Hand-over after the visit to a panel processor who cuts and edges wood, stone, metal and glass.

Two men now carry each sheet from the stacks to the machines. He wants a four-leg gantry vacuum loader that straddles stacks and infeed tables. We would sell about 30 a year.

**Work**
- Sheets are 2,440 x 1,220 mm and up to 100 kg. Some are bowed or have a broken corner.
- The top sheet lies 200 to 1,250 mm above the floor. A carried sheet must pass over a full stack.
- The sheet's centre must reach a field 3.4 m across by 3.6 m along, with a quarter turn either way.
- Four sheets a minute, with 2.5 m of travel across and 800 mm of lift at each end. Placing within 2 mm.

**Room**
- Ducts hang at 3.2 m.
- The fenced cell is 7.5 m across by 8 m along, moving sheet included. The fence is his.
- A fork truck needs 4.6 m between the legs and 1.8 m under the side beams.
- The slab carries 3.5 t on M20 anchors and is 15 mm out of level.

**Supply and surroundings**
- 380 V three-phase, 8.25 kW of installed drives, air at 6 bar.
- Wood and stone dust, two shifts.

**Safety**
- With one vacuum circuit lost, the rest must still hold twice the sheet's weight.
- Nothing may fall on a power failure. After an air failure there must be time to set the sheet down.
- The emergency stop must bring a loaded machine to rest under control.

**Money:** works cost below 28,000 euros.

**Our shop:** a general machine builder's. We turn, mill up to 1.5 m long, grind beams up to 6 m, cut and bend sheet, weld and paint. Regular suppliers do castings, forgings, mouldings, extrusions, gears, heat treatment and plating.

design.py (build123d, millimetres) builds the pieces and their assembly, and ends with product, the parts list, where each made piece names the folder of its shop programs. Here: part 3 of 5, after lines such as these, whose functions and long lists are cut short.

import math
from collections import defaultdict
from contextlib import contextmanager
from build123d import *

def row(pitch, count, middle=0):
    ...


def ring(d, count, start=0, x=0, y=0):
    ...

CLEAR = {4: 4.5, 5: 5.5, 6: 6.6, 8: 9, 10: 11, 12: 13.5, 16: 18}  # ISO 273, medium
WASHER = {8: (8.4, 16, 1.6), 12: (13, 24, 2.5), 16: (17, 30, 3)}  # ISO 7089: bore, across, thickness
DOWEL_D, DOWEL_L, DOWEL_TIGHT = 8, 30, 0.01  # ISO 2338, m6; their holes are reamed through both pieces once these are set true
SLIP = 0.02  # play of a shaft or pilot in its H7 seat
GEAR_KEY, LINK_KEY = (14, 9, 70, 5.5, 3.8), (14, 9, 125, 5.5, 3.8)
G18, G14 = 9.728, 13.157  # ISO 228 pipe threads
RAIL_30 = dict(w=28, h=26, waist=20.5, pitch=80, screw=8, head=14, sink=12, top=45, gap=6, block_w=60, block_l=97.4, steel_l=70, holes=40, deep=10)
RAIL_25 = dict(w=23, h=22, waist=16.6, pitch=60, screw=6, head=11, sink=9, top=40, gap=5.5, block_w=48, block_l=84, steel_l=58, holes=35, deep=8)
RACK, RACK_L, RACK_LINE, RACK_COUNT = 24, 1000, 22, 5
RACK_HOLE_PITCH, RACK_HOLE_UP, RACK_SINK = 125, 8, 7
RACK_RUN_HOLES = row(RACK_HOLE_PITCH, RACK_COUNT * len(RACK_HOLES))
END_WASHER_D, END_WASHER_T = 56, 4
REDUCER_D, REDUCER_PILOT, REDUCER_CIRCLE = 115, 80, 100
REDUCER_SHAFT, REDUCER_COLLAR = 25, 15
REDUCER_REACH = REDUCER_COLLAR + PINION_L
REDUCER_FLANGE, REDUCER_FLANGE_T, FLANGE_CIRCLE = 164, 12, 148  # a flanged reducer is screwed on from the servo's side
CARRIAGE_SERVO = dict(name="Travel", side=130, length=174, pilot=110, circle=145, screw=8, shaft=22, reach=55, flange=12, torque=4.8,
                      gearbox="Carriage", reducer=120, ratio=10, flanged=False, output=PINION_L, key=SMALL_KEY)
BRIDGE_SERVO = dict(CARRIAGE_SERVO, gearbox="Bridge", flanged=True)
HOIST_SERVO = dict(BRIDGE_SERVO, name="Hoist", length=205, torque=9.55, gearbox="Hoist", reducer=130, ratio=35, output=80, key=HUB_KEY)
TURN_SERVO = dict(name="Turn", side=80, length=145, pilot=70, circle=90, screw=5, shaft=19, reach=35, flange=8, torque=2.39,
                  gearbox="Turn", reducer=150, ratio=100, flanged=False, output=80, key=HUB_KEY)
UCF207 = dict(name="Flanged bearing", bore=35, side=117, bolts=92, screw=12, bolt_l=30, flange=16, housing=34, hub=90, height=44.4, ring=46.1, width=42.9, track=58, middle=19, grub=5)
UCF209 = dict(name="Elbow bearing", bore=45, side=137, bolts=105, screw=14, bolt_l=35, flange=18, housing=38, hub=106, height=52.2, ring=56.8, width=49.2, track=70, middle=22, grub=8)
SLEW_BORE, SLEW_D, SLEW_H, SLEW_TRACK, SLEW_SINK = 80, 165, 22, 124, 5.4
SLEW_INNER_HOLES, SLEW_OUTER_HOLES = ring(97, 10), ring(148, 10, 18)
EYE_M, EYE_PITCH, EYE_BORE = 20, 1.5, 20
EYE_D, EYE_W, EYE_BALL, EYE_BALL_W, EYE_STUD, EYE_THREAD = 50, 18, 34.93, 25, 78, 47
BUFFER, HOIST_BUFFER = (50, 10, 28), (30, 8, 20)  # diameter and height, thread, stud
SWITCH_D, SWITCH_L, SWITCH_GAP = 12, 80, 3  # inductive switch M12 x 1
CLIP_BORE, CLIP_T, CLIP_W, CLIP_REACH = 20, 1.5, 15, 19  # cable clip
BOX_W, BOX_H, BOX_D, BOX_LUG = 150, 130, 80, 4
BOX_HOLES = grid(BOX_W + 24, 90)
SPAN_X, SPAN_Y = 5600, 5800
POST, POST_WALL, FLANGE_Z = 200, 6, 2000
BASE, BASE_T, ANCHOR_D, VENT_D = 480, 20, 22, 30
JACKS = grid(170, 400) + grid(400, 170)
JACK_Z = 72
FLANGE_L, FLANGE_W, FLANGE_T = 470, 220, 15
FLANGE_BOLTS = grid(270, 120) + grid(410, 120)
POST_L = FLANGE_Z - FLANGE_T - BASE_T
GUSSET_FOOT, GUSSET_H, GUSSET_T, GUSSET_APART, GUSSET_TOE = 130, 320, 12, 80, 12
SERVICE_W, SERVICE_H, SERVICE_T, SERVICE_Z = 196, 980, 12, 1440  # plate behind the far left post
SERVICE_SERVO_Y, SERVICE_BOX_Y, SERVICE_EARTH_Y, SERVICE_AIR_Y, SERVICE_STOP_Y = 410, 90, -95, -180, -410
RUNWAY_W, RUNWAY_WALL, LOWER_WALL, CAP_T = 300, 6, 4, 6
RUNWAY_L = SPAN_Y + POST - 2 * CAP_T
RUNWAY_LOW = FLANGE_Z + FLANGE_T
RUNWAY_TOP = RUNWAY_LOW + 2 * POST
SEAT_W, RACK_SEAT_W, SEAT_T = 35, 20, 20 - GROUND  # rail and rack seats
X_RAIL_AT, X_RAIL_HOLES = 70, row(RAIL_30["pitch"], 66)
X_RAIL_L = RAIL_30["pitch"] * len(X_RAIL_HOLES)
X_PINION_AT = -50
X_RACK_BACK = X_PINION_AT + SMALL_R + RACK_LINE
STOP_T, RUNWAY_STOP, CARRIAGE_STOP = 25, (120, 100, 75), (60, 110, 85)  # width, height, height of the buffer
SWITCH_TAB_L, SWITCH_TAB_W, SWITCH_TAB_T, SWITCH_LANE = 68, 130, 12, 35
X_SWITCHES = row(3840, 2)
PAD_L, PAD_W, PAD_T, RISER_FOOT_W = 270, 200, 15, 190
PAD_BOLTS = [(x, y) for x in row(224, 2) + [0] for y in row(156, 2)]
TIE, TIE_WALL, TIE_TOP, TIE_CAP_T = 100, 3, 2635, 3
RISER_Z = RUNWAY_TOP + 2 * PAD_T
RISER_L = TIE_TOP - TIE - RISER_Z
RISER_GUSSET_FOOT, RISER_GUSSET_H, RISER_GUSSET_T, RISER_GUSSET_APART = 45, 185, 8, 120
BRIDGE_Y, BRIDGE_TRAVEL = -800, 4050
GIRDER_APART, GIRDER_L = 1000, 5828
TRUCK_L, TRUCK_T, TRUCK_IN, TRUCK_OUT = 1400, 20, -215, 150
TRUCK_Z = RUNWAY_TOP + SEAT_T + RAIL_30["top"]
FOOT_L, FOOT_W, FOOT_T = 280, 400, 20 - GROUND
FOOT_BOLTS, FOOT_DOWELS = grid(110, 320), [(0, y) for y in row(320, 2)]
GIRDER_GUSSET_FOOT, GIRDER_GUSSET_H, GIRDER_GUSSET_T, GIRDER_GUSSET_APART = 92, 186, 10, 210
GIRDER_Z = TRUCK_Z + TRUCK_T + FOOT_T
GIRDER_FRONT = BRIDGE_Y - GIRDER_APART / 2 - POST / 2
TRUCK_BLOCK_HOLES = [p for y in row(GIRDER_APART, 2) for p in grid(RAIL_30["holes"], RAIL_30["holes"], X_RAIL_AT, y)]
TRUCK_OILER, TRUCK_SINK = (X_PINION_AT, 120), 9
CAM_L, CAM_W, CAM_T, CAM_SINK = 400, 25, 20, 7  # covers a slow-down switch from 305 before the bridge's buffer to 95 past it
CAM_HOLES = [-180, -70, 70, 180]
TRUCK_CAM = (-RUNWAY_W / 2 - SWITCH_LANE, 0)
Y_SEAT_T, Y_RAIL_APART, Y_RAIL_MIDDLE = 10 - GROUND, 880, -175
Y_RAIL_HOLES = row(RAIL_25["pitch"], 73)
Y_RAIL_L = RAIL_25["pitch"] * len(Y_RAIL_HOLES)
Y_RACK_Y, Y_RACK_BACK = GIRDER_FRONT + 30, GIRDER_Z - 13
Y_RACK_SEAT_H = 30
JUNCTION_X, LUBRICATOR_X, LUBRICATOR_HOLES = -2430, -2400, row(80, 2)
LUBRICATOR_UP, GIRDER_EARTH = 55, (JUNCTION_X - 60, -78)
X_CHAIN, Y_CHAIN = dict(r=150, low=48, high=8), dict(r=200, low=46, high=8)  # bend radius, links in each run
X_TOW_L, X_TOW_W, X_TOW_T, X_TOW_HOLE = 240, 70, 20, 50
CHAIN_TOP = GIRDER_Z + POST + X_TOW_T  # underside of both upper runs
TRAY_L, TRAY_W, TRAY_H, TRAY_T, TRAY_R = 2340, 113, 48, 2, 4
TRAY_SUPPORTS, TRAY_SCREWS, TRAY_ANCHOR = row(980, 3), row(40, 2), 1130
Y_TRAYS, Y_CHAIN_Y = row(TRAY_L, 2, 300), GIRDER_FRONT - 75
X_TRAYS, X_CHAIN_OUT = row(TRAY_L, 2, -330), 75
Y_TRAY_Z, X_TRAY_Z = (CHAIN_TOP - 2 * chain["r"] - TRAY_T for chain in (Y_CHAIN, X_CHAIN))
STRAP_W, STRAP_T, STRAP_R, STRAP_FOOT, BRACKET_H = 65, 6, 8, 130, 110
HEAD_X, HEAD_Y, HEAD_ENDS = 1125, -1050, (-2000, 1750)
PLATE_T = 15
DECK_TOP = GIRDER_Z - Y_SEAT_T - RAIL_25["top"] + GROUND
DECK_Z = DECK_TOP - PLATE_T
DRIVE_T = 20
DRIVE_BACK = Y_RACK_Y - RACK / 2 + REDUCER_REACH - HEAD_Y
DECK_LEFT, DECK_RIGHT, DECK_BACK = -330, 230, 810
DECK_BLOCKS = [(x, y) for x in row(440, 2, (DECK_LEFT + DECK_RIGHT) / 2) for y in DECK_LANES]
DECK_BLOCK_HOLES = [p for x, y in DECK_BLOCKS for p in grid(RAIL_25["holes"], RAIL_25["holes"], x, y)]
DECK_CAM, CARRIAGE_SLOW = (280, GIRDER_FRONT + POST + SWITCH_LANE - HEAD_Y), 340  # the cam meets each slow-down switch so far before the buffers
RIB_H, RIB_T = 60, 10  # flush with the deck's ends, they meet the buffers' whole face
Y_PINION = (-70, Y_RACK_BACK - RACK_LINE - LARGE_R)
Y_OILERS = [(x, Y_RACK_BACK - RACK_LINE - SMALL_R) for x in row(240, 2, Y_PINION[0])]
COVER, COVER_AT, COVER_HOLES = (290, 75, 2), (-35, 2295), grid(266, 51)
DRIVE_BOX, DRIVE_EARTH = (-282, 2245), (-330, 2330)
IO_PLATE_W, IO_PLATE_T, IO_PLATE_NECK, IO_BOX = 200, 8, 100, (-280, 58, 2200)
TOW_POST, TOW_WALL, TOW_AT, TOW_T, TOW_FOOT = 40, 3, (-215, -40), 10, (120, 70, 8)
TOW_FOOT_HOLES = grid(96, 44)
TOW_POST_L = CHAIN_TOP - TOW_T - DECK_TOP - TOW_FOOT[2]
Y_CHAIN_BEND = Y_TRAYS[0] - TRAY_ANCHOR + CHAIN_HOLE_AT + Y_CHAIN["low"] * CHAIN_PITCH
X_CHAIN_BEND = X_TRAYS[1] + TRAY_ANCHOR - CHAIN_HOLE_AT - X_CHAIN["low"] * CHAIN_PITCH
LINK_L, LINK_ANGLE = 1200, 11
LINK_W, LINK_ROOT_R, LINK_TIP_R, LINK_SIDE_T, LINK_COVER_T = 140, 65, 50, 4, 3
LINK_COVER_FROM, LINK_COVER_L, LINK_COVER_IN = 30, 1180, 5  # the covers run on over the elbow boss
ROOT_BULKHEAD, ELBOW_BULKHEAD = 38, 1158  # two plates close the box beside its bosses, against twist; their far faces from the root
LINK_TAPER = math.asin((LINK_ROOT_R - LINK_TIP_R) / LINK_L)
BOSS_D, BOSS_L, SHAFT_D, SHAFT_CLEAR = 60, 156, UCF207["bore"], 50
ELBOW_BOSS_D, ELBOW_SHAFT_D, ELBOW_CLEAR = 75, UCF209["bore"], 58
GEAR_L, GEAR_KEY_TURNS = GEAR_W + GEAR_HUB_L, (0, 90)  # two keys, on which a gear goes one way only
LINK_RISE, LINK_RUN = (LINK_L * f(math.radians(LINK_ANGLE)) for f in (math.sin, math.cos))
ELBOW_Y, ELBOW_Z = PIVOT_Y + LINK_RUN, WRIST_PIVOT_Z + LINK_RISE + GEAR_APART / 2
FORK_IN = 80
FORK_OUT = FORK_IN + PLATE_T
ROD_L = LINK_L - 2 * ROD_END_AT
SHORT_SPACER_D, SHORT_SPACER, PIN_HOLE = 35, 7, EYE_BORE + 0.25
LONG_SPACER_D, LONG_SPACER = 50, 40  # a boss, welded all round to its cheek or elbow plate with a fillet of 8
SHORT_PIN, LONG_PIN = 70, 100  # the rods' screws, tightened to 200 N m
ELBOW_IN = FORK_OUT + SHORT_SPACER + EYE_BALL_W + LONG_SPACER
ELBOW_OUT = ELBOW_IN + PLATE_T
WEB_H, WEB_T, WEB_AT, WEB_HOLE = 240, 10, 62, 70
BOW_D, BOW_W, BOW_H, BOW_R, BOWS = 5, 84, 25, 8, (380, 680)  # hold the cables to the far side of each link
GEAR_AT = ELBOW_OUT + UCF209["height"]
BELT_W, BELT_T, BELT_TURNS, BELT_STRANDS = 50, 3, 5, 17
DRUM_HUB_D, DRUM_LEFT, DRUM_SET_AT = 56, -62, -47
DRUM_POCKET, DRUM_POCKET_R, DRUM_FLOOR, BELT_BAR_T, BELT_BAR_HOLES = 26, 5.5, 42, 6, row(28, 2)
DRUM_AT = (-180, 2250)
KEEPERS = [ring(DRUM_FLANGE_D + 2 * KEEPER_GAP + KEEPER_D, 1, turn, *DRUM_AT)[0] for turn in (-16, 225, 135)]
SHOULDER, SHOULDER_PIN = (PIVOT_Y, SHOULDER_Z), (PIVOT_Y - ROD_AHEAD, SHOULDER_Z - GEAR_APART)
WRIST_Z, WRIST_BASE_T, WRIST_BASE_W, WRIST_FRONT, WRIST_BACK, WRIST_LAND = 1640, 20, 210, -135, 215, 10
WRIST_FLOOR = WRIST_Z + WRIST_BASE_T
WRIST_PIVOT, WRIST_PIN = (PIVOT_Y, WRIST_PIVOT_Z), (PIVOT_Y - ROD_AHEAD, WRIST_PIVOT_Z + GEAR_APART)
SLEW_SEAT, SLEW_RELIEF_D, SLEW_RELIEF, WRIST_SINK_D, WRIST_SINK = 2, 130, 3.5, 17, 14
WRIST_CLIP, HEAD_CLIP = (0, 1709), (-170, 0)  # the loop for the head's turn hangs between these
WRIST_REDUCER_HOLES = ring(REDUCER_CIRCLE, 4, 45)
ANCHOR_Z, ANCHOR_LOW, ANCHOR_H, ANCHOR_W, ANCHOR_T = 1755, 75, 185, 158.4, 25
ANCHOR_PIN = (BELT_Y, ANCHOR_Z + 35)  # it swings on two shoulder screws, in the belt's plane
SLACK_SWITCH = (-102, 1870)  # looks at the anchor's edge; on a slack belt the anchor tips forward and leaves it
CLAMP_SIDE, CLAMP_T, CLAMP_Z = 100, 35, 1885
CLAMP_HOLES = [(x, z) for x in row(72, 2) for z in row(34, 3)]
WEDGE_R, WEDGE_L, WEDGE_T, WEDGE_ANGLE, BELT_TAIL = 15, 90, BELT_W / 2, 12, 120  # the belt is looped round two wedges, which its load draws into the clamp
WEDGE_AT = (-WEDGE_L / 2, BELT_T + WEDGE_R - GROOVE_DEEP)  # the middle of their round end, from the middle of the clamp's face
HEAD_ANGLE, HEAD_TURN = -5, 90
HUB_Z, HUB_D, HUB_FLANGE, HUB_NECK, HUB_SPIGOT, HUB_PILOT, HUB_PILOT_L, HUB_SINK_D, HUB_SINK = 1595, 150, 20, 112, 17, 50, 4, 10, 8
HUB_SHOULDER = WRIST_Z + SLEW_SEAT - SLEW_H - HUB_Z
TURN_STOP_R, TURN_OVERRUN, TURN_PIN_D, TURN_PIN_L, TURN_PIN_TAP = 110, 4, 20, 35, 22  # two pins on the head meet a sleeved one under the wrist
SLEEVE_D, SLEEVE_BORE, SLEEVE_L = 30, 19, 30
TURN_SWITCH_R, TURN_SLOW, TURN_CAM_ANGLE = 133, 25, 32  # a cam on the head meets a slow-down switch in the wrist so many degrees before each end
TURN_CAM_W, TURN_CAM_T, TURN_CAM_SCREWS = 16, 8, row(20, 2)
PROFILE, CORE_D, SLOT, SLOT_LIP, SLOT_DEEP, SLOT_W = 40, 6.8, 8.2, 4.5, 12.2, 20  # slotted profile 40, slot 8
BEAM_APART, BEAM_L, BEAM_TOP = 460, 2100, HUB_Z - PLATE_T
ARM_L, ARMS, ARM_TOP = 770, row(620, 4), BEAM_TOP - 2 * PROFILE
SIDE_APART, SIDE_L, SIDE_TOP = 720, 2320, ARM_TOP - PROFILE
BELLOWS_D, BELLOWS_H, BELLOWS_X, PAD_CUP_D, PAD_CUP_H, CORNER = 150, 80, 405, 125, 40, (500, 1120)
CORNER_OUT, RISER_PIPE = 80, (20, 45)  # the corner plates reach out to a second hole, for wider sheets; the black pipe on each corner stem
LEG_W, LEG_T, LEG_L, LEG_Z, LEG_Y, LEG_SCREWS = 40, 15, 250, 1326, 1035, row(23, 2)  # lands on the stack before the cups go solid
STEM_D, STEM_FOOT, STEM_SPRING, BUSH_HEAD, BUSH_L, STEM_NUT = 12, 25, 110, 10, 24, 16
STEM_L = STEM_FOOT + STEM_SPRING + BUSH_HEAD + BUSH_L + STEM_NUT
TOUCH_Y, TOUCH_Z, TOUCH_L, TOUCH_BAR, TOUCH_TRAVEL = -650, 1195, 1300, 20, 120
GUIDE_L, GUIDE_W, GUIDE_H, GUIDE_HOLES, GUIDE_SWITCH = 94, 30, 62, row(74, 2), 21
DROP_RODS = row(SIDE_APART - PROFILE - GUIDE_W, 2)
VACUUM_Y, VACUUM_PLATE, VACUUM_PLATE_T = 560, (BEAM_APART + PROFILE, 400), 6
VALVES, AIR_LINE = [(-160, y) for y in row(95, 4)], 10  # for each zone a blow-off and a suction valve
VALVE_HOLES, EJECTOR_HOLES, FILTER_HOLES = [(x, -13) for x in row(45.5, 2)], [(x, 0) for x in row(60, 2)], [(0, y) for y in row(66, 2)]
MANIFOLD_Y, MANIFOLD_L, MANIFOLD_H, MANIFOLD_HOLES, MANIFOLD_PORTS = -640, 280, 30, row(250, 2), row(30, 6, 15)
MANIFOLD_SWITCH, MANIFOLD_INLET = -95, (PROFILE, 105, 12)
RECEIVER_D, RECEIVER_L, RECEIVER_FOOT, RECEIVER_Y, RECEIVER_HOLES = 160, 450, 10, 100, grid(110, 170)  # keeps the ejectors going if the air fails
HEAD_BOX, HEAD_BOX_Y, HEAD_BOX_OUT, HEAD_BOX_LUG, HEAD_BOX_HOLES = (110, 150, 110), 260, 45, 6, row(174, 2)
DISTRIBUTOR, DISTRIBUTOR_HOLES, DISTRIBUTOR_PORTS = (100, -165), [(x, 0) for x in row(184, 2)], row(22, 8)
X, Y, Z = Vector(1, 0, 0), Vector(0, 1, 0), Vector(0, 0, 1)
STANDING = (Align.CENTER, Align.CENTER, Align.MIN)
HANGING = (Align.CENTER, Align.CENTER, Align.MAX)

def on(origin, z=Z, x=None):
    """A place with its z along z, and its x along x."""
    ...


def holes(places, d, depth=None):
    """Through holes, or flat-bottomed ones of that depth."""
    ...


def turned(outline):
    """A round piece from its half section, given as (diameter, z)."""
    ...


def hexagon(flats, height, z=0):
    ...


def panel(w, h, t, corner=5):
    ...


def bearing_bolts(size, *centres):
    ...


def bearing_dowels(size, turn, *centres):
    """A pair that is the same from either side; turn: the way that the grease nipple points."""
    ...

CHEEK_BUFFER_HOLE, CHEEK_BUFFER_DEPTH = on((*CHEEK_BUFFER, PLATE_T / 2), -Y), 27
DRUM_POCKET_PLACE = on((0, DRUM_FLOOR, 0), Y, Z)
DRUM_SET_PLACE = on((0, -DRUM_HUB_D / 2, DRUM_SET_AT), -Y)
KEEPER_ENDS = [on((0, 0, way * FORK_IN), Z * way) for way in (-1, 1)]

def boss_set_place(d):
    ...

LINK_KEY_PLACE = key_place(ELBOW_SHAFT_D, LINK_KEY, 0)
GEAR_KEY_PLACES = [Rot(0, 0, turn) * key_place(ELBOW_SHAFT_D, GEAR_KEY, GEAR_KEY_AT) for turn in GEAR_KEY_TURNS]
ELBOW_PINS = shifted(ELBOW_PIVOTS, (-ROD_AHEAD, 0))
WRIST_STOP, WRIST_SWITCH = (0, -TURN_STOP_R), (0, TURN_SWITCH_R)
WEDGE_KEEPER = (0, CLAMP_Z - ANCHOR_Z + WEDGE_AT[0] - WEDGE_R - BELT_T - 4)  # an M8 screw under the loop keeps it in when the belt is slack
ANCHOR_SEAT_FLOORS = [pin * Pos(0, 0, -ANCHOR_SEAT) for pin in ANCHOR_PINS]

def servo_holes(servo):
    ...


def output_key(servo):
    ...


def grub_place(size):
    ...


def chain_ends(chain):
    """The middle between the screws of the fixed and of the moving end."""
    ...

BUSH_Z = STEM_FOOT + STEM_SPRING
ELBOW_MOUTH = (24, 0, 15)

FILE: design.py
def make_push_in_elbow():
    with BuildPart() as elbow:
        Cylinder(G18 / 2, 6, align=HANGING)
        add(hexagon(14, 5))
        Cylinder(6.5, 22, align=STANDING)
        with Locations(on(ELBOW_MOUTH, X)):
            Cylinder(6.4, ELBOW_MOUTH[0], align=HANGING)
        holes([on(ELBOW_MOUTH, X)], 8, 16)
        holes([on(ELBOW_MOUTH, X)], 5, ELBOW_MOUTH[0] + 1)
        holes([on((0, 0, -6), -Z)], 5.5, 22)
    return elbow.part


VALVE_PLUG = Pos(-58, 0, 52.5)
VALVE_PORTS = [on((0, -38, 11), -Y), on((0, 38, 11), Y), on((48, AIR_LINE, 11), X)]


def make_valve_body():
    with BuildPart() as body:
        Box(54.5, 35, 22, align=STANDING)
        with Locations(*VALVE_PORTS):  # push-in fittings: the supply runs through to the next valve
            Cylinder(7, 25, align=HANGING)
        holes(VALVE_PORTS[:2], 10, 16)
        holes(VALVE_HOLES, 4.3)
    return body.part


def make_blanking_plug():
    return turned([(0, -15), (10.02, -15), (10.02, 0), (12, 0), (12, 15), (0, 15)])


def make_valve_coil():
    with BuildPart() as coil:
        with Locations((-27.25, 0, 0.5)):
            Box(48, 29, 22, align=(Align.MAX, Align.CENTER, Align.MIN))
        with Locations(VALVE_PLUG):
            Box(22, 28, 30, align=HANGING)
    return coil.part


EJECTOR_PORTS, FILTER_PORTS = ([on((way * x, y, z), X * way) for way in (-1, 1)] for x, y, z in ((60, AIR_LINE, 11), (46, 0, 18)))
BLOW_OFF_PORT = on((0, -38, 11), -Y)


def make_ejector():
    with BuildPart() as body:
        add(panel(80, 36, 36, 3))
        with Locations(on((0, 0, 22), Y)):  # silencer
            Cylinder(13, 60, align=STANDING)
        with Locations(*EJECTOR_PORTS, BLOW_OFF_PORT):  # air in; vacuum out and blow-off in, both past the non-return valve
            Cylinder(7, 20, align=HANGING)
        holes(EJECTOR_HOLES, CLEAR[4])
    return body.part


def make_vacuum_filter():
    with BuildPart() as body:
        add(panel(50, 80, 4))
        add(turned([(0, 0), (52, 0), (52, 34), (46, 36), (46, 84), (40, 88), (0, 88)]))
        with Locations(*FILTER_PORTS):
            Cylinder(8, 30, align=HANGING)
        holes(FILTER_HOLES, CLEAR[4])
    return body.part


RECEIVER_AXIS = -RECEIVER_FOOT - RECEIVER_D / 2
RECEIVER_PORTS = [on((x, -RECEIVER_L / 2 - 20, RECEIVER_AXIS + 30), -Y) for x in row(-70, 2)]  # in, through a non-return valve, and out


def make_air_receiver():
    """It hangs by two feet under z = 0."""
    with BuildPart() as tank:
        with Locations(on((0, 0, RECEIVER_AXIS), Y)):
            Cylinder(RECEIVER_D / 2, RECEIVER_L)
        fillet(tank.edges().filter_by(GeomType.CIRCLE), 30)
        with Locations(*[(0, y) for _, y in RECEIVER_HOLES[:2]]):
            Box(RECEIVER_D - 30, 25, RECEIVER_FOOT + 2, align=HANGING)
            Box(RECEIVER_D / 2, 25, RECEIVER_D / 4, align=HANGING)
        with Locations(*RECEIVER_PORTS):
            Cylinder(9, 23, align=HANGING)
        with Locations(on((0, 0, RECEIVER_AXIS), Y)):
            Cylinder(RECEIVER_D / 2 - 3, RECEIVER_L - 50, mode=Mode.SUBTRACT)
        holes(RECEIVER_HOLES, 6, RECEIVER_FOOT + 2)
    return tank.part


def make_manifold():
    with BuildPart() as block:
        Box(PROFILE, MANIFOLD_L, MANIFOLD_H, align=STANDING)
        holes([(0, y, MANIFOLD_H) for y in MANIFOLD_PORTS + [MANIFOLD_SWITCH]], G18, 14)
        with Locations(on((0, 0, 12), Y)):
            Cylinder(6, MANIFOLD_HOLES[1] * 2 - 24, mode=Mode.SUBTRACT)
        with Locations(on(MANIFOLD_INLET, X)):
            Cylinder(8, PROFILE / 2, align=HANGING)
            Cylinder(4, PROFILE, align=HANGING, mode=Mode.SUBTRACT)
        holes([(0, y) for y in MANIFOLD_HOLES], CLEAR[8])
    return block.part


def make_distributor():
    with BuildPart() as block:
        add(panel(196, 30, 4))
        add(panel(174, 30, 18, 3))
        with Locations(*[(x, 0, 18) for x in DISTRIBUTOR_PORTS]):  # sockets with their plugs
            Cylinder(7, 22, align=STANDING)
        holes(DISTRIBUTOR_HOLES, CLEAR[4])
    return block.part


def make_vacuum_switch():
    with BuildPart() as switch:
        Cylinder(G18 / 2, 7, align=HANGING)
        add(hexagon(14, 8))
        with Locations((0, 0, 8)):
            Box(32, 28, 42, align=STANDING)
        with Locations(on((0, -14, 34), -Y)):  # display
            Box(24, 14, 1, align=HANGING, mode=Mode.SUBTRACT)
    return switch.part


# ================================================================ putting it together
places, bodies, joins, order = defaultdict(list), defaultdict(list), [], []
benches = [order]  # the order of assembly, and that of each group that is being built aside


def copy_of(piece, body, at):
    places[piece].append(at)
    name = f"{piece}-{len(places[piece])}"
    bodies[body].append(name)
    return name


def coming(at, moves):
    """The way in, from moves outward in the place's own directions."""
    moves = [(at * Pos(move)).position - at.position for move in moves]
    listed = lambda v: [round(u, 6) + 0.0 for u in v]
    return {"path": [listed(move) for move in moves]} if len(moves) > 1 else {"from": listed(moves[0].normalized()), "travel": round(moves[0].length)}


def fit(piece, body, spots, *moves, weld=(), join=None, singly=False, **how):
    """Puts a copy at each spot; those that come the same way go in together."""
    spots = spots if isinstance(spots, list) else [spots]
    names, steps = [copy_of(piece, body, at) for at in spots], {}
    for name, at in zip(names, spots):
        way = how or coming(at, moves or [Z * 100])
        steps.setdefault(name if singly else str(way), {"put": [], **way})["put"].append(name)
        joins.extend([name, other, "weld"] for other in weld)
        joins.extend([[name, *join]] if join else [])
    benches[-1].extend(steps.values())
    return names


def unit(parts, at, *moves):
    """Puts the parts of one bought unit: (piece, body), and its own place if it has one."""
    names = [copy_of(piece, body, own[0] if own else at) for piece, body, *own in parts]
    benches[-1].append({"put": names, **coming(at, moves or [Z * 100])})
    return names


@contextmanager
def aside(name, *moves, at=Location()):
    benches.append([])
    yield
    steps = benches.pop()
    benches[-1].extend([{"group": name, "steps": steps}, {"put": ["@" + name], **coming(at, moves)}])


# Screws that clamp less than their diameter, or clamp plastic
LOCKED = {"Bolt M10x20", "Button screw M6x10", "Cap screw M6x12", "Cap screw M6x16", "Cap screw M8x16", "Cap screw M8x40", "Cap screw M10x20"}


def screws(kind, d, length, body, spots, *moves, singly=False, lock=False):
    name = f"{kind} M{d}x{length}"
    return fit(name + ", thread lock" * (lock or kind == "Set screw" or name in LOCKED), body, spots, *(moves or [Z * (length + 15)]), singly=singly)


def over(at, points, z=0):
    return [at * Pos(x, y, z) for x, y in points]


def under(at, points, z=0):
    return [at * on((x, y, z), -Z) for x, y in points]


def upright(origin, t, up=Z):
    """The place of a gusset that stands out along x."""
    return on(Vector(origin) - X.cross(up) * t / 2, X.cross(up), X)


def side_on(x):
    """The place of a plate that is drawn in y and z."""
    return on((x, 0, 0), X, Y)


HALF_TURNS = [Rot(0, 0, 0), Rot(0, 0, 180)]
SIDES = {"right": Pos(SPAN_X / 2, 0), "left": Pos(-SPAN_X / 2, 0) * Rot(0, 0, 180)}
CARRIAGE = Pos(HEAD_X, HEAD_Y)
HEAD = CARRIAGE * Rot(0, 0, HEAD_ANGLE)
SERVICE = on((-SPAN_X / 2, SPAN_Y / 2 + POST / 2, SERVICE_Z), Y, -X)
SERVICE_BOX = SERVICE * Pos(0, SERVICE_BOX_Y, SERVICE_T) * Rot(0, 0, 90)
SERVO_BOX = SERVICE * Pos(0, SERVICE_SERVO_Y, SERVICE_T)
JUNCTION_BOX = on((JUNCTION_X, GIRDER_FRONT, GIRDER_Z + POST / 2), -Y, X)
PUMP_PLACE = on((LUBRICATOR_X, GIRDER_FRONT + POST, GIRDER_Z + POST / 2 + LUBRICATOR_UP), Y, -X)
DRIVE_PLATE = CARRIAGE * on((0, DRIVE_BACK, 0), -Y, X)
CARRIAGE_BOX = DRIVE_PLATE * Pos(*DRIVE_BOX, DRIVE_T)
IO_PLACE = CARRIAGE * on(IO_BOX, -Y, X)
TRUCKS = {side: Pos(0, BRIDGE_Y, TRUCK_Z) * at for side, at in SIDES.items()}

X_DRIVES = {side: at * Pos(X_PINION_AT, 0, TRUCK_T) for side, at in TRUCKS.items()}
Y_DRIVE = CARRIAGE * on((Y_PINION[0], DRIVE_BACK, Y_PINION[1]), Y, Z)
DRUM = CARRIAGE * side_on(0) * Pos(*DRUM_AT)
HOIST_DRIVE = DRUM * Pos(0, 0, FORK_OUT)
TURN_DRIVE = CARRIAGE * Pos(0, 0, WRIST_FLOOR)
LINKS = {"upper": CARRIAGE * side_on(0) * Pos(*SHOULDER) * Rot(0, 0, -LINK_ANGLE), "lower": CARRIAGE * side_on(0) * Pos(*WRIST_PIVOT) * Rot(0, 0, LINK_ANGLE)}
ELBOW_AXES = {name: at * Pos(LINK_L, 0) * Rot(0, 0, 180) for name, at in LINKS.items()}
ANCHOR = CARRIAGE * on((0, ANCHOR_PIN[0] + ANCHOR_T / 2, ANCHOR_Z), -Y, X)
ELBOW = CARRIAGE * Pos(0, ELBOW_Y, ELBOW_Z)
X_CHAIN_X = -SPAN_X / 2 - RUNWAY_W / 2 - X_CHAIN_OUT
X_CHAIN_AT = on((X_CHAIN_X, X_CHAIN_BEND, X_TRAY_Z + TRAY_T), Z, -Y)
Y_CHAIN_AT = Pos(Y_CHAIN_BEND, Y_CHAIN_Y, Y_TRAY_Z + TRAY_T)
X_SWITCH_TABS = [on((RUNWAY_W / 2 - SPAN_X / 2, y, RUNWAY_TOP - 2 * RUNWAY_WALL - SWITCH_TAB_T), Z, X) for y in X_SWITCHES]
Y_SWITCH_TABS = [on((end + DECK_CAM[0] + way * (CAM_L / 2 - CARRIAGE_SLOW), GIRDER_FRONT + POST, GIRDER_Z + 25), Z, Y) for end, way in zip(HEAD_ENDS, (-1, 1))]
EARTHS = {"frame": SERVICE * Pos(0, SERVICE_EARTH_Y, SERVICE_T) * Rot(0, 0, 90), "bridge": on((GIRDER_EARTH[0], GIRDER_FRONT, GIRDER_Z + POST / 2 + GIRDER_EARTH[1]), -Y, -X),
          "carriage": DRIVE_PLATE * Pos(*DRIVE_EARTH, DRIVE_T) * Rot(0, 0, 180)}
CLIPS = {"wrist": CARRIAGE * on((-FORK_OUT, *WRIST_CLIP), -X, Y), "head": HEAD * on((*HEAD_CLIP, HUB_Z), Z, Y)}
switches, servos = {}, {}  # their places, for the cables


def build_switch(name, body, at, nut, covered=False):
    """The switch screws into its hole tip first; nut: how far behind the tip its lock nut seats.
    One that is covered while all is well is normally open, so that a broken lead reads as a trip on either kind."""
    switches[name] = body, at
    fit("Thin nut M12x1", body, at * Pos(0, 0, nut), X * 60)
    fit("Proximity switch" + " NO" * covered, body, at, Z * (nut + 20))


def build_dowels(body, spots, piece):
    fit("Dowel 8x30", body, spots, Z * (DOWEL_L + 15), join=(piece, "press"))


def build_buffer(kind, body, at):
    return unit([(f"{kind} stud", body), (f"{kind} rubber", body)], at, Z * 45)[1]


def build_end_buffers(body, stops, size):
    for stop in stops:
        build_buffer("Buffer", body, stop * Pos(0, size[2], STOP_T))


def build_box(piece, body, at):
    fit(piece, body, at)
    screws("Cap screw", 6, 12, body, over(at, BOX_HOLES, BOX_LUG), Z * 100)


def build_clips(body, spots):
    fit("Cable clip", body, spots, Z * 25)
    screws("Cap screw", 4, 10, body, [at * Pos(0, 0, 2 * CLIP_T) for at in spots])


def build_servo(servo, name, host, at, turn=0):
    at = at * Pos(0, 0, servo["reducer"]) * Rot(0, 0, turn)
    servos[name] = host, at, servo
    rotor = unit([(f"{servo['name']} servo stator", host), (f"{servo['name']} servo rotor", f"{name} rotor")], at, Z * (servo["reach"] + 2))[1]
    joins.append([rotor, bodies[f"{name} rotor"][0], "clamp"])
    screws("Cap screw", servo["screw"], servo["flange"] + 12 + (servo["screw"] == 8), host, over(at, servo_holes(servo), servo["flange"]), singly=True)


def key_name(key):
    return "Key {}x{}x{}".format(*key)


def build_reducer(servo, name, host, output, at, *moves, shaft=None):
    kind = servo["gearbox"]
    unit([(f"{kind} reducer case", host), (f"{kind} reducer output", output, shaft or at), (f"{kind} reducer input", f"{name} rotor")], at, *moves)
    fit(key_name(servo["key"]), output, (shaft or at) * output_key(servo), Z * 15)


def screw_flange(host, at):
    screws("Cap screw", 8, 25, host, over(at, ring(FLANGE_CIRCLE, 4), REDUCER_FLANGE_T))


def build_end_washer(body, at):
    fit("End washer", body, at, Z * 30)
    screws("Bolt", 10, 20, body, at * Pos(0, 0, END_WASHER_T))


def build_rack_drive(servo, name, host, at, pinion, turn):
    """Servo, reducer and pinion on a 20 mm plate. A bridge reducer lifts out with its pinion, which passes through the seat."""
    build_reducer(servo, name, host, f"{name} pinion", at, Z * (REDUCER_REACH + 5))
    if servo["flanged"]:
        screw_flange(host, at)
    else:
        screws("Cap screw", 10, 35, host, under(at, ring(REDUCER_CIRCLE, 4, 45), -DRIVE_T))
    fit(pinion, f"{name} pinion", at, -Z * 70)
    build_end_washer(f"{name} pinion", at * on((0, 0, -REDUCER_REACH), -Z))
    build_servo(servo, name, host, at, turn)


def build_oiler(name, host, at):
    unit([("Oiler axle", host), ("Oiler hub", name), ("Oiler felt pinion", name)], at, -Z * 50)


def build_bearing(size, host, shaft, at, *moves):
    housing = unit([(f"{size['name']} housing", host), (f"{size['name']} inner ring", shaft)], at, *(moves or [Z * 140]))[0]
    screws("Bolt", size["screw"], size["bolt_l"], host, over(at, bearing_bolts(size, (0, 0)), size["flange"]), singly=True)
    build_dowels(host, over(at, bearing_dowels(size, 0, (0, 0)), size["flange"] - DOWEL_L), housing)
    screws("Set screw", 8, 6, shaft, at * grub_place(size))


def build_rail(piece, body, at, size, holes_at, length, *moves):
    fit(piece, body, at, *moves)
    screws("Cap screw", size["screw"], length, body, [at * Pos(x, 0, size["h"] - size["sink"]) for x in holes_at])


def build_racks(body, at):
    """The mesh is set from the rail, in the play of the racks' holes."""
    for x in row(RACK_L, RACK_COUNT):
        fit("Rack", body, at * Pos(x, 0), -Y * 60)
    screws("Cap screw", 6, 30, body, [at * on((x, RACK_SINK - RACK / 2, RACK_HOLE_UP), -Y) for x in RACK_RUN_HOLES])


def build_post(name, at, service):
    with aside(name, Z * 300):
        base = fit("Base plate", "frame", at)
        tube = fit("Post tube", "frame", at * on((0, 0, BASE_T + POST_L / 2), X, Z), X * 100, weld=base)
        flange = fit("Post flange", "frame", at * Pos(0, 0, FLANGE_Z - FLANGE_T), weld=tube)
        feet = [at * Rot(0, 0, turn) * upright((POST / 2, y, BASE_T), GUSSET_T) for turn in range(0, 360, 90) for y in row(GUSSET_APART, 2)]
        fit("Post gusset", "frame", feet, X * 200, weld=base + tube)
        fit("Post gusset", "frame", [at * half * upright((POST / 2, 0, FLANGE_Z - FLANGE_T), GUSSET_T, -Z) for half in HALF_TURNS], X * 200, weld=flange + tube)
        if service:
            fit("Service plate", "frame", SERVICE, weld=tube)
        fit("Nut M16", "frame", over(at, JACKS, BASE_T), Z * 40)
        screws("Bolt", 16, 70, "frame", over(at, JACKS, JACK_Z), singly=True)


def build_runway(side):
    at, ends = SIDES[side], [SIDES[side] * half for half in HALF_TURNS]
    stops = [end * on((0, (BRIDGE_TRAVEL + TRUCK_L) / 2 + BUFFER[0] + STOP_T, RUNWAY_TOP), -Y, X) for end in ends]
    with aside(f"{side} runway", Z * 600):
        lower = fit("Lower runway tube", "frame", at * on((0, 0, RUNWAY_LOW + POST / 2), Z, Y))
        upper = fit("Upper runway tube", "frame", at * on((0, 0, RUNWAY_TOP - POST / 2), Z, Y), weld=lower)
        fit("Runway cap", "frame", [end * on((0, RUNWAY_L / 2, RUNWAY_LOW), Y, -X) for end in ends], weld=lower + upper)
        for end, stop in zip(ends, stops):
            post = end * Pos(0, SPAN_Y / 2)
            foot = fit("Post flange", "frame", post * Pos(0, 0, FLANGE_Z), -Z * 100, weld=lower)
            fit("Runway gusset", "frame", [post * half * upright((POST / 2, 0, RUNWAY_LOW), GUSSET_T) for half in HALF_TURNS], X * 200, weld=foot + lower)
            pad = fit("Riser pad", "frame", post * Pos(0, 0, RUNWAY_TOP), weld=upper)
            fit("End stop", "frame", stop, Y * 150, weld=upper + pad)
        fit("Runway rail seat", "frame", at * on((X_RAIL_AT, 0, RUNWAY_TOP), Z, Y), weld=upper)
        fit("Runway rack seat", "frame", at * on((X_RACK_BACK - RACK_HOLE_UP, 0, RUNWAY_TOP), Z, Y), weld=upper)
        if side == "left":
            fit("Switch tab", "frame", X_SWITCH_TABS, X * 80, weld=upper)
            fit("Tray bracket", "frame", [on((X_CHAIN_X + X_CHAIN_OUT, y + v, X_TRAY_Z - STRAP_T), -Z, -X) for y in X_TRAYS for v in TRAY_SUPPORTS], X * 150, weld=upper)
    bolts = [p for end in ends for p in over(end * Pos(0, SPAN_Y / 2), FLANGE_BOLTS, FLANGE_Z)]
    screws("Bolt", 16, 55, "frame", [p * Pos(0, 0, FLANGE_T) for p in bolts])
    fit("Washer M16", "frame", [p * on((0, 0, -FLANGE_T), -Z) for p in bolts], Z * 50)
    fit("Nut M16", "frame", [p * on((0, 0, -FLANGE_T - WASHER[16][2]), -Z) for p in bolts], Z * 50)
    rail = at * on((X_RAIL_AT, 0, RUNWAY_TOP + SEAT_T), Z, Y)
    build_rail("Runway rail", "frame", rail, RAIL_30, X_RAIL_HOLES, 25)
    build_racks("frame", at * on((X_RACK_BACK, 0, RUNWAY_TOP + SEAT_T + RACK / 2), -X, Y))
    for y, end in zip(row(GIRDER_APART, 2, (at.inverse() * Pos(0, BRIDGE_Y)).position.Y), row(X_RAIL_L + 120, 2)):
        fit("Runway block", "bridge", rail * Pos(y, 0), X * (end - y), Z * 100)
    return stops


def build_tie(name, at):
    ends = [at * half * Pos(SPAN_X / 2, 0) for half in HALF_TURNS]
    with aside(name, Z * 400):
        tie = fit("Tie tube", "frame", at * Pos(0, 0, TIE_TOP - TIE / 2))
        for end in ends:
            fit("Tie cap", "frame", end * on((POST / 2 - TIE_CAP_T, 0, TIE_TOP - TIE / 2), X), weld=tie)
            riser = fit("Riser tube", "frame", end * on((0, 0, RISER_Z + RISER_L / 2), Y, Z), -X * 100, weld=tie)
            foot = fit("Riser foot", "frame", end * Pos(0, 0, RISER_Z - PAD_T), -Z * 100, weld=riser)
            gussets = [end * Rot(0, 0, turn) * upright((TIE / 2, y, RISER_Z), RISER_GUSSET_T) for turn in (90, 270) for y in row(RISER_GUSSET_APART, 2)]
            fit("Riser gusset", "frame", gussets, X * 100, weld=foot + riser + tie)
    fit("Washer M12", "frame", [p for end in ends for p in over(end, PAD_BOLTS, RISER_Z)], Z * 40)
    screws("Bolt", 12, 30, "frame", [p for end in ends for p in over(end, PAD_BOLTS, RISER_Z + WASHER[12][2])])


def build_cam(body, at, holes_at):
    fit("Switch cam", body, at, Z * 40)
    screws("Cap screw", 6, 25, body, [at * Pos(x, 0, CAM_T - CAM_SINK) for x in holes_at])


def build_truck(side):
    at = TRUCKS[side]
    with aside(f"{side} truck", -X * 10, Z * 500, at=at):
        fit("Truck plate", "bridge", at)
        build_rack_drive(BRIDGE_SERVO, side, "bridge", X_DRIVES[side], "Bridge pinion", 180)
        build_oiler(f"{side} oiler", "bridge", at * Pos(*TRUCK_OILER))
        if side == "left":
            build_cam("bridge", at * on((*TRUCK_CAM, 0), -Z, Y), CAM_HOLES[::3])
    screws("Cap screw", 8, 20, "bridge", over(at, TRUCK_BLOCK_HOLES, TRUCK_T - TRUCK_SINK), lock=True)


def build_girder(name, sign):
    at = Pos(0, BRIDGE_Y + sign * GIRDER_APART / 2)
    ends, feet = [at * half * Pos(SPAN_X / 2, 0, GIRDER_Z) for half in HALF_TURNS], []
    rail = on((Y_RAIL_MIDDLE, BRIDGE_Y + sign * Y_RAIL_APART / 2, GIRDER_Z), -Z, X)
    stops = [at * on((x + way * (BUFFER[0] + STOP_T), 0, GIRDER_Z), -X * way, Y * way) for way, x in ((-1, DECK_LEFT + HEAD_ENDS[0]), (1, DECK_RIGHT + HEAD_ENDS[1]))]
    with aside(f"{name} girder", Z * 700):
        tube = fit(f"{name.capitalize()} girder", "bridge", at * Pos(0, 0, GIRDER_Z + POST / 2))
        fit("Girder cap", "bridge", [at * half * on((GIRDER_L / 2, 0, GIRDER_Z + POST / 2), X) for half in HALF_TURNS], weld=tube)
        for end in ends:
            feet += fit("Girder foot", "bridge", end * Pos(0, 0, -FOOT_T), -Z * 100, weld=tube)
            gussets = [end * Rot(0, 0, turn) * upright((POST / 2, y, 0), GIRDER_GUSSET_T) for turn in (90, 270) for y in row(GIRDER_GUSSET_APART, 2)]
            fit("Girder gusset", "bridge", gussets, X * 150, weld=feet[-1:] + tube)
        for stop in stops:
            plate = fit("Carriage stop", "bridge", stop, Y * 150, weld=tube)
            fit("Riser gusset", "bridge", stop * on((RISER_GUSSET_T / 2, 0, 0), -X, Y), X * 150, weld=tube + plate)
        fit("Girder rail seat", "bridge", rail, weld=tube)
        if name == "front":
            fit("Girder rack seat", "bridge", on((0, Y_RACK_Y + RACK / 2, GIRDER_Z - Y_RACK_SEAT_H / 2), Y, X), Y * 80, weld=tube)
            fit("Switch tab", "bridge", Y_SWITCH_TABS, X * 80, weld=tube)
            fit("Bridge tow plate", "bridge", Pos(X_CHAIN_X, (X_CHAIN_AT * Pos(chain_ends(X_CHAIN)[1][0], 0)).position.Y, CHAIN_TOP - X_TOW_T), weld=tube)
            build_racks("bridge", on((0, Y_RACK_Y, Y_RACK_BACK), -Z, -X))
        rail = rail * Pos(0, 0, Y_SEAT_T)
        build_rail("Girder rail", "bridge", rail, RAIL_25, Y_RAIL_HOLES, 20)
        for x in sorted({x for x, _ in DECK_BLOCKS}):
            fit("Girder block", "carriage", rail * Pos(HEAD_X + x - Y_RAIL_MIDDLE, 0), X * (Y_RAIL_MIDDLE + Y_RAIL_L / 2 + 50 - HEAD_X - x), Z * 150)
    fit("Washer M16", "bridge", [p for end in ends for p in over(end, FOOT_BOLTS)], Z * 40)
    screws("Bolt", 16, 40, "bridge", [p for end in ends for p in over(end, FOOT_BOLTS, WASHER[16][2])])
    for end, foot in zip(ends, feet):
        build_dowels("bridge", over(end, FOOT_DOWELS, -FOOT_T - DOWEL_L / 2), foot)
    build_end_buffers("bridge", stops, CARRIAGE_STOP)


def build_carriage():
    with aside("carriage", -Z * 700):
        deck = fit("Carriage deck", "carriage", CARRIAGE * Pos(0, 0, DECK_Z))
        plate = fit("Drive plate", "carriage", DRIVE_PLATE, weld=deck)
        left = fit("Left cheek", "carriage", CARRIAGE * side_on(-FORK_OUT), -Y * 350, weld=deck + plate)
        right = fit("Right cheek", "carriage", CARRIAGE * side_on(FORK_IN), -Y * 350, weld=deck + plate)
        for way, side in ((-1, left), (1, right)):
            fit("Long spacer", "carriage", CARRIAGE * on((way * FORK_OUT, *SHOULDER_PIN), X * way), Z * 30, weld=side)
        fit("Deck rib", "carriage", [CARRIAGE * side_on(x) * Pos(DRIVE_BACK, DECK_Z) for x in (DECK_LEFT, DECK_RIGHT - RIB_T)], -Y * 350, weld=deck + plate)
        fit("Box plate", "carriage", IO_PLACE * Pos(0, 0, -IO_PLATE_T), -Y * 350, weld=deck)
        build_rack_drive(CARRIAGE_SERVO, "carriage", "carriage", Y_DRIVE, "Carriage pinion", 0)
        for name, (x, z) in zip(("first oiler", "second oiler"), Y_OILERS):
            build_oiler(name, "carriage", CARRIAGE * on((x, DRIVE_BACK - DRIVE_T, z), Y, Z))
        build_cam("carriage", CARRIAGE * Pos(*DECK_CAM, DECK_TOP), CAM_HOLES[:2])
        build_hoist()
        build_box("Junction box", "carriage", CARRIAGE_BOX)
        cover = DRIVE_PLATE * Pos(*COVER_AT, DRIVE_T)
        fit("Front cover", "carriage", cover, Z * 30)
        screws("Button screw", 6, 10, "carriage", over(cover, COVER_HOLES, COVER[2]))
    screws("Cap screw", 6, 22, "carriage", under(CARRIAGE, DECK_BLOCK_HOLES, DECK_Z), lock=True)
    tow = CARRIAGE * Pos(*TOW_AT, DECK_TOP)
    with aside("tow arm", Z * 400):
        foot = fit("Tow foot", "carriage", tow)
        post = fit("Tow post", "carriage", tow * on((0, 0, TOW_FOOT[2] + TOW_POST_L / 2), X, Z), X * 100, weld=foot)
        fit("Carriage tow plate", "carriage", tow * Pos(0, 0, TOW_FOOT[2] + TOW_POST_L), weld=post)
    screws("Cap screw", 8, 20, "carriage", over(tow, TOW_FOOT_HOLES, TOW_FOOT[2]))


def build_hoist():
    pocket = DRUM * DRUM_POCKET_PLACE
    keepers = [CARRIAGE * side_on(0) * Pos(*spot) for spot in KEEPERS]
    fit("Belt keeper", "carriage", keepers[2], -Y * 300)
    with aside("drum", -Z * 300):
        fit("Hoist drum", "drum", DRUM)
        fit("Belt bar", "drum", pocket * Pos(0, 0, BELT_T), Z * 60)
        screws("Cap screw", 6, 20, "drum", [pocket * Pos(u, 0, BELT_T + BELT_BAR_T) for u in BELT_BAR_HOLES], lock=True)
        fit("Lift belt coil", "drum", DRUM, in_place="wound")
    fit("Belt keeper", "carriage", keepers[0], X * 60, -Y * 200)
    fit("Belt keeper", "carriage", keepers[1], -Y * 200)
    screws("Cap screw", 8, 30, "carriage", [keeper * end * Pos(0, 0, PLATE_T) for keeper in keepers for end in KEEPER_ENDS], lock=True)
    with aside("hoist reducer", X * 300):
        build_reducer(HOIST_SERVO, "hoist", "carriage", "drum", HOIST_DRIVE)
    screw_flange("carriage", HOIST_DRIVE)
    build_servo(HOIST_SERVO, "hoist", "carriage", HOIST_DRIVE)
    fit("Drum axle", "drum", DRUM, -Z * 160)
    screws("Set screw", 10, 16, "drum", DRUM * DRUM_SET_PLACE * Pos(0, 0, 16 + (REDUCER_SHAFT - SLIP - DRUM_HUB_D) / 2))
    build_bearing(UCF207, "carriage", "drum", DRUM * on((0, 0, -FORK_OUT), -Z, -Y))
    for x in (-FORK_OUT, FORK_IN):
        build_buffer("Lift buffer", "carriage", CARRIAGE * side_on(x) * CHEEK_BUFFER_HOLE)


ROOT_BOSS = {"upper": Rot(0, 0, 90), "lower": Rot(0, 0, -90)}  # so that a key reaches its set screw


def build_link(name, *moves):
    at, body = LINKS[name], f"{name} link"
    along = Vector(math.cos(LINK_TAPER), -math.sin(LINK_TAPER))
    out = Z.cross(along)
    cover = on(out * (LINK_ROOT_R - LINK_COVER_IN - LINK_COVER_T) + along * (LINK_COVER_FROM + LINK_COVER_L / 2), out, along)
    with aside(body, *moves):
        first = fit("Link side", body, at * Pos(0, 0, -LINK_W / 2))
        ends = fit("Root bulkhead", body, at * on((ROOT_BULKHEAD, 0, 0), -X), -Y * 100, weld=first)
        ends += fit("Elbow bulkhead", body, at * on((ELBOW_BULKHEAD, 0, 0), -X), -Y * 100, weld=first)
        covers = fit("Link cover", body, [at * cover, at * Rot(180, 0, 0) * cover], weld=first + ends)
        second = fit("Link side", body, at * Pos(0, 0, LINK_W / 2 - LINK_SIDE_T), weld=covers + ends)
        fit("Link boss", body, at * ROOT_BOSS[name], Z * 200, weld=first + second)
        fit("Elbow boss", body, ELBOW_AXES[name], Z * 200, weld=first + second)
        fit("Cable bow", body, [at * on((x, 0, -LINK_W / 2), -Z) for x in BOWS], weld=first)


def lock_boss(body, at, d, bore, *moves):
    screws("Set screw", 10, 12, body, at * boss_set_place(d) * Pos(0, 0, 12 + (bore - SLIP - d) / 2), *moves)


def build_root_pivot(name, host, grub):
    at, body = LINKS[name], f"{name} link"
    fit("Pivot shaft", body, at, Z * 400)
    lock_boss(body, at * ROOT_BOSS[name], BOSS_D, SHAFT_D, Z * 200, Y * 400)
    for way in (1, -1):
        build_bearing(UCF207, host, body, on(at.position + X * way * FORK_OUT, X * way, grub), Z * 50, X * 200)


def build_elbow_pivot(name):
    """A gauge over both shafts sets the gears' centres before the bearings are dowelled."""
    at, body = ELBOW_AXES[name], f"{name} link"
    with aside(f"{name} elbow shaft", X * 550):
        fit("Elbow shaft", body, at)
        fit(key_name(LINK_KEY), body, at * LINK_KEY_PLACE, Z * 20)
    lock_boss(body, at, ELBOW_BOSS_D, ELBOW_SHAFT_D)
    for way in (1, -1):
        build_bearing(UCF209, "elbow", body, on(at.position + X * way * ELBOW_OUT, X * way, Y))


def build_elbow_gear(name):
    at, body = ELBOW_AXES[name], f"{name} link"
    fit(key_name(GEAR_KEY), body, [at * spot for spot in GEAR_KEY_PLACES], Z * 20)
    fit("Elbow gear", body, at * Pos(0, 0, GEAR_AT))
    build_end_washer(body, at * Pos(0, 0, GEAR_AT + GEAR_L))


def build_elbow():
    with aside("elbow", Y * 300):
        plates = fit("Elbow plate", "elbow", [ELBOW * side_on(x) for x in (-ELBOW_OUT, ELBOW_IN)])
        for way, side in zip((-1, 1), plates):
            fit("Long spacer", "elbow", ELBOW * on((way * ELBOW_IN, *ELBOW_PINS[1]), -X * way), Z * 30, weld=[side])
        fit("Elbow web", "elbow", ELBOW * on((0, WEB_AT, 0), Y, X), weld=plates)


def build_wrist():
    base = CARRIAGE * on((0, 0, WRIST_FLOOR), -Z, X)
    slew, hub = base * Pos(0, 0, WRIST_BASE_T - SLEW_SEAT), HEAD * Pos(0, 0, HUB_Z)
    with aside("wrist", -Z * 400):
        floor = fit("Wrist base", "wrist", base)
        fit("Wrist side", "wrist", [CARRIAGE * side_on(x) for x in (-FORK_OUT, FORK_IN)], Y * 100, weld=floor)
        build_reducer(TURN_SERVO, "turn", "wrist", "head", TURN_DRIVE, Z * 400, shaft=HEAD * Pos(0, 0, WRIST_FLOOR))
        screws("Cap screw", 10, 20, "wrist", over(base, WRIST_REDUCER_HOLES, WRIST_BASE_T - WRIST_SINK))
        build_servo(TURN_SERVO, "turn", "wrist", TURN_DRIVE, 90)
        unit([("Crossed roller outer ring", "wrist"), ("Crossed roller inner ring", "head", hub * Pos(0, 0, HUB_SHOULDER))], slew)
        screws("Cap screw", 5, 25, "wrist", over(slew, SLEW_OUTER_HOLES, SLEW_H - SLEW_SINK))
        stop = base * Pos(*WRIST_STOP, WRIST_BASE_T)
        pin = fit("Turn stop pin", "wrist", stop, Z * 50)
        screws("Cap screw", 10, 35, "wrist", under(base, [WRIST_STOP]))
        fit("Stop sleeve", "wrist", stop * Pos(0, 0, TURN_PIN_L - SLEEVE_L), Z * 50, join=(pin[0], "press"))
        build_clips("wrist", [CLIPS["wrist"]])
        tip = HUB_Z + TURN_CAM_T + SWITCH_GAP
        build_switch("turn", "wrist", CARRIAGE * Pos(0, -TURN_SWITCH_R, tip), WRIST_FLOOR - tip)
        fit("Head hub", "head", hub, -Z * 100)
        screws("Cap screw", 5, 35, "head", under(hub, SLEW_INNER_HOLES, HUB_SINK))


# Each levelling rod: its link, the body at its inner end, the side, and its two pins
RODS = {f"{name} {side} rod": (name, host, way, [CARRIAGE.position + Vector(way * (FORK_OUT + gap + EYE_BALL_W / 2), *pin) + along for along in (Vector(), Vector(0, LINK_RUN, rise))])
        for name, host, gap, pin, rise in (("upper", "carriage", LONG_SPACER, SHOULDER_PIN, -LINK_RISE), ("lower", "wrist", SHORT_SPACER, WRIST_PIN, LINK_RISE))
        for side, way in (("left", -1), ("right", 1))}


def build_rod(body):
    name, host, way, (inner, outer) = RODS[body]
    along = (outer - inner).normalized()
    at = on((inner + outer) / 2, along, X.cross(along))
    with aside(body, *([-Z * 150] if name == "upper" else [-Y * 80, Z * 10]), X * way * 400):
        fit("Levelling rod", body, at)
        for end, owner, hand in ((at * Rot(0, 180, 0), host, ", left-hand"), (at, "elbow", "")):
            fit("Thin nut M20x1.5" + hand, body, end * Pos(0, 0, ROD_L / 2), Z * 40)
            unit([("Rod end eye" + hand, body), ("Rod end ball" + hand, owner)], end * Pos(0, 0, LINK_L / 2), Z * 60)
    near, far = [(LONG_SPACER, LONG_PIN), (SHORT_SPACER, SHORT_PIN)][::1 if name == "upper" else -1]
    pin = on(inner, X * way, Z * (-1 if name == "upper" else 1))
    if name == "lower":
        fit("Short spacer", host, pin * Pos(0, 0, -EYE_BALL_W / 2 - SHORT_SPACER), X * 130, Z * 300)
    fit("Nut M20", host, pin * on((0, 0, -EYE_BALL_W / 2 - near[0] - PLATE_T), -Z), X * 150, -Z * 400)
    screws("Cap screw", EYE_BORE, near[1], host, pin * Pos(0, 0, EYE_BALL_W / 2), lock=True)
    pin = on(outer, X * way, Z * (-1 if name == "upper" else 1))
    if name == "upper":
        fit("Short spacer", "elbow", pin * Pos(0, 0, EYE_BALL_W / 2), X * 100)
    fit("Nut M20", "elbow", pin * on((0, 0, -EYE_BALL_W / 2), -Z), X * 100)
    screws("Cap screw", EYE_BORE, far[1], "elbow", pin * Pos(0, 0, EYE_BALL_W / 2 + far[0] + PLATE_T), lock=True)


def build_belt_clamp():
    face = ANCHOR * Pos(0, CLAMP_Z - ANCHOR_Z, ANCHOR_T)
    loop = face * on((0, *WEDGE_AT), X, Y)
    with aside("belt anchor", Z * 100, at=ANCHOR):
        fit("Belt anchor", "belt end", ANCHOR)
        screws("Bolt", 8, 40, "belt end", under(ANCHOR, [WEDGE_KEEPER]), lock=True)
    fit("Shoulder screw, thread lock", "belt end", [ANCHOR * floor for floor in ANCHOR_SEAT_FLOORS], Z * 60)
    with aside("belt loop", -Y * 80):
        fit("Lift belt end", "belt end", loop)
        fit("Belt wedge", "belt end", [loop * Pos(0, 0, z) for z in (-WEDGE_T, 0)], Z * 60, singly=True)
    fit("Belt clamp", "belt end", face)
    screws("Cap screw", 8, 55, "belt end", over(face, CLAMP_HOLES, CLAMP_T), lock=True)
    tip = CLAMP_SIDE / 2 + SWITCH_GAP
    build_switch("slack", "wrist", CARRIAGE * on((-tip, *SLACK_SWITCH), -X, -Y), FORK_OUT - tip, covered=True)


# Each cup: its plate and that plate's place, whose x looks away from the profile that holds it, and its rubber
CUPS = [("Cup plate", HEAD * Pos(x, y, ARM_TOP) * half, "Bellows suction cup") for x, half in zip(row(2 * BELLOWS_X, 2), HALF_TURNS[::-1]) for y in ARMS]
CUPS += [("Corner plate", HEAD * half * Pos(CORNER[0], y, SIDE_TOP), "Flat suction cup") for half in HALF_TURNS for y in row(2 * CORNER[1], 2)]

LEGS = [HEAD * half * on((SIDE_APART / 2 + PROFILE / 2, y, LEG_Z), X, Z) for half in HALF_TURNS for y in row(2 * LEG_Y, 2)]
STEMS = [at * Pos(0, 0, -BUSH_Z - BUSH_HEAD) for _, at, _ in CUPS]
CORNER_ELBOW = Pos(0, 0, STEM_L + RISER_PIPE[1]) * Rot(0, 0, 180)
GUIDES = [HEAD * on((x, TOUCH_Y, SIDE_TOP - GUIDE_H), Z, Y * math.copysign(1, x)) for x in DROP_RODS]
MANIFOLDS = [HEAD * Pos(x, MANIFOLD_Y, BEAM_TOP) for x in row(BEAM_APART, 2)]
VACUUM = HEAD * Pos(0, VACUUM_Y, BEAM_TOP)
ANGLES = [HEAD * half * Pos(BEAM_APART / 2 + PROFILE / 2, y, ARM_TOP) for half in HALF_TURNS for y in ARMS]
HEAD_BOX_AT = HEAD * Pos(-BEAM_APART / 2, HEAD_BOX_Y, BEAM_TOP)
RECEIVER = VACUUM * Pos(0, RECEIVER_Y)


def screw_to_slots(seats):
    for clamped in sorted({clamped for _, clamped in seats}):
        screws("Cap screw", 8, clamped + 10, "head", [p for p, own in seats if own == clamped])
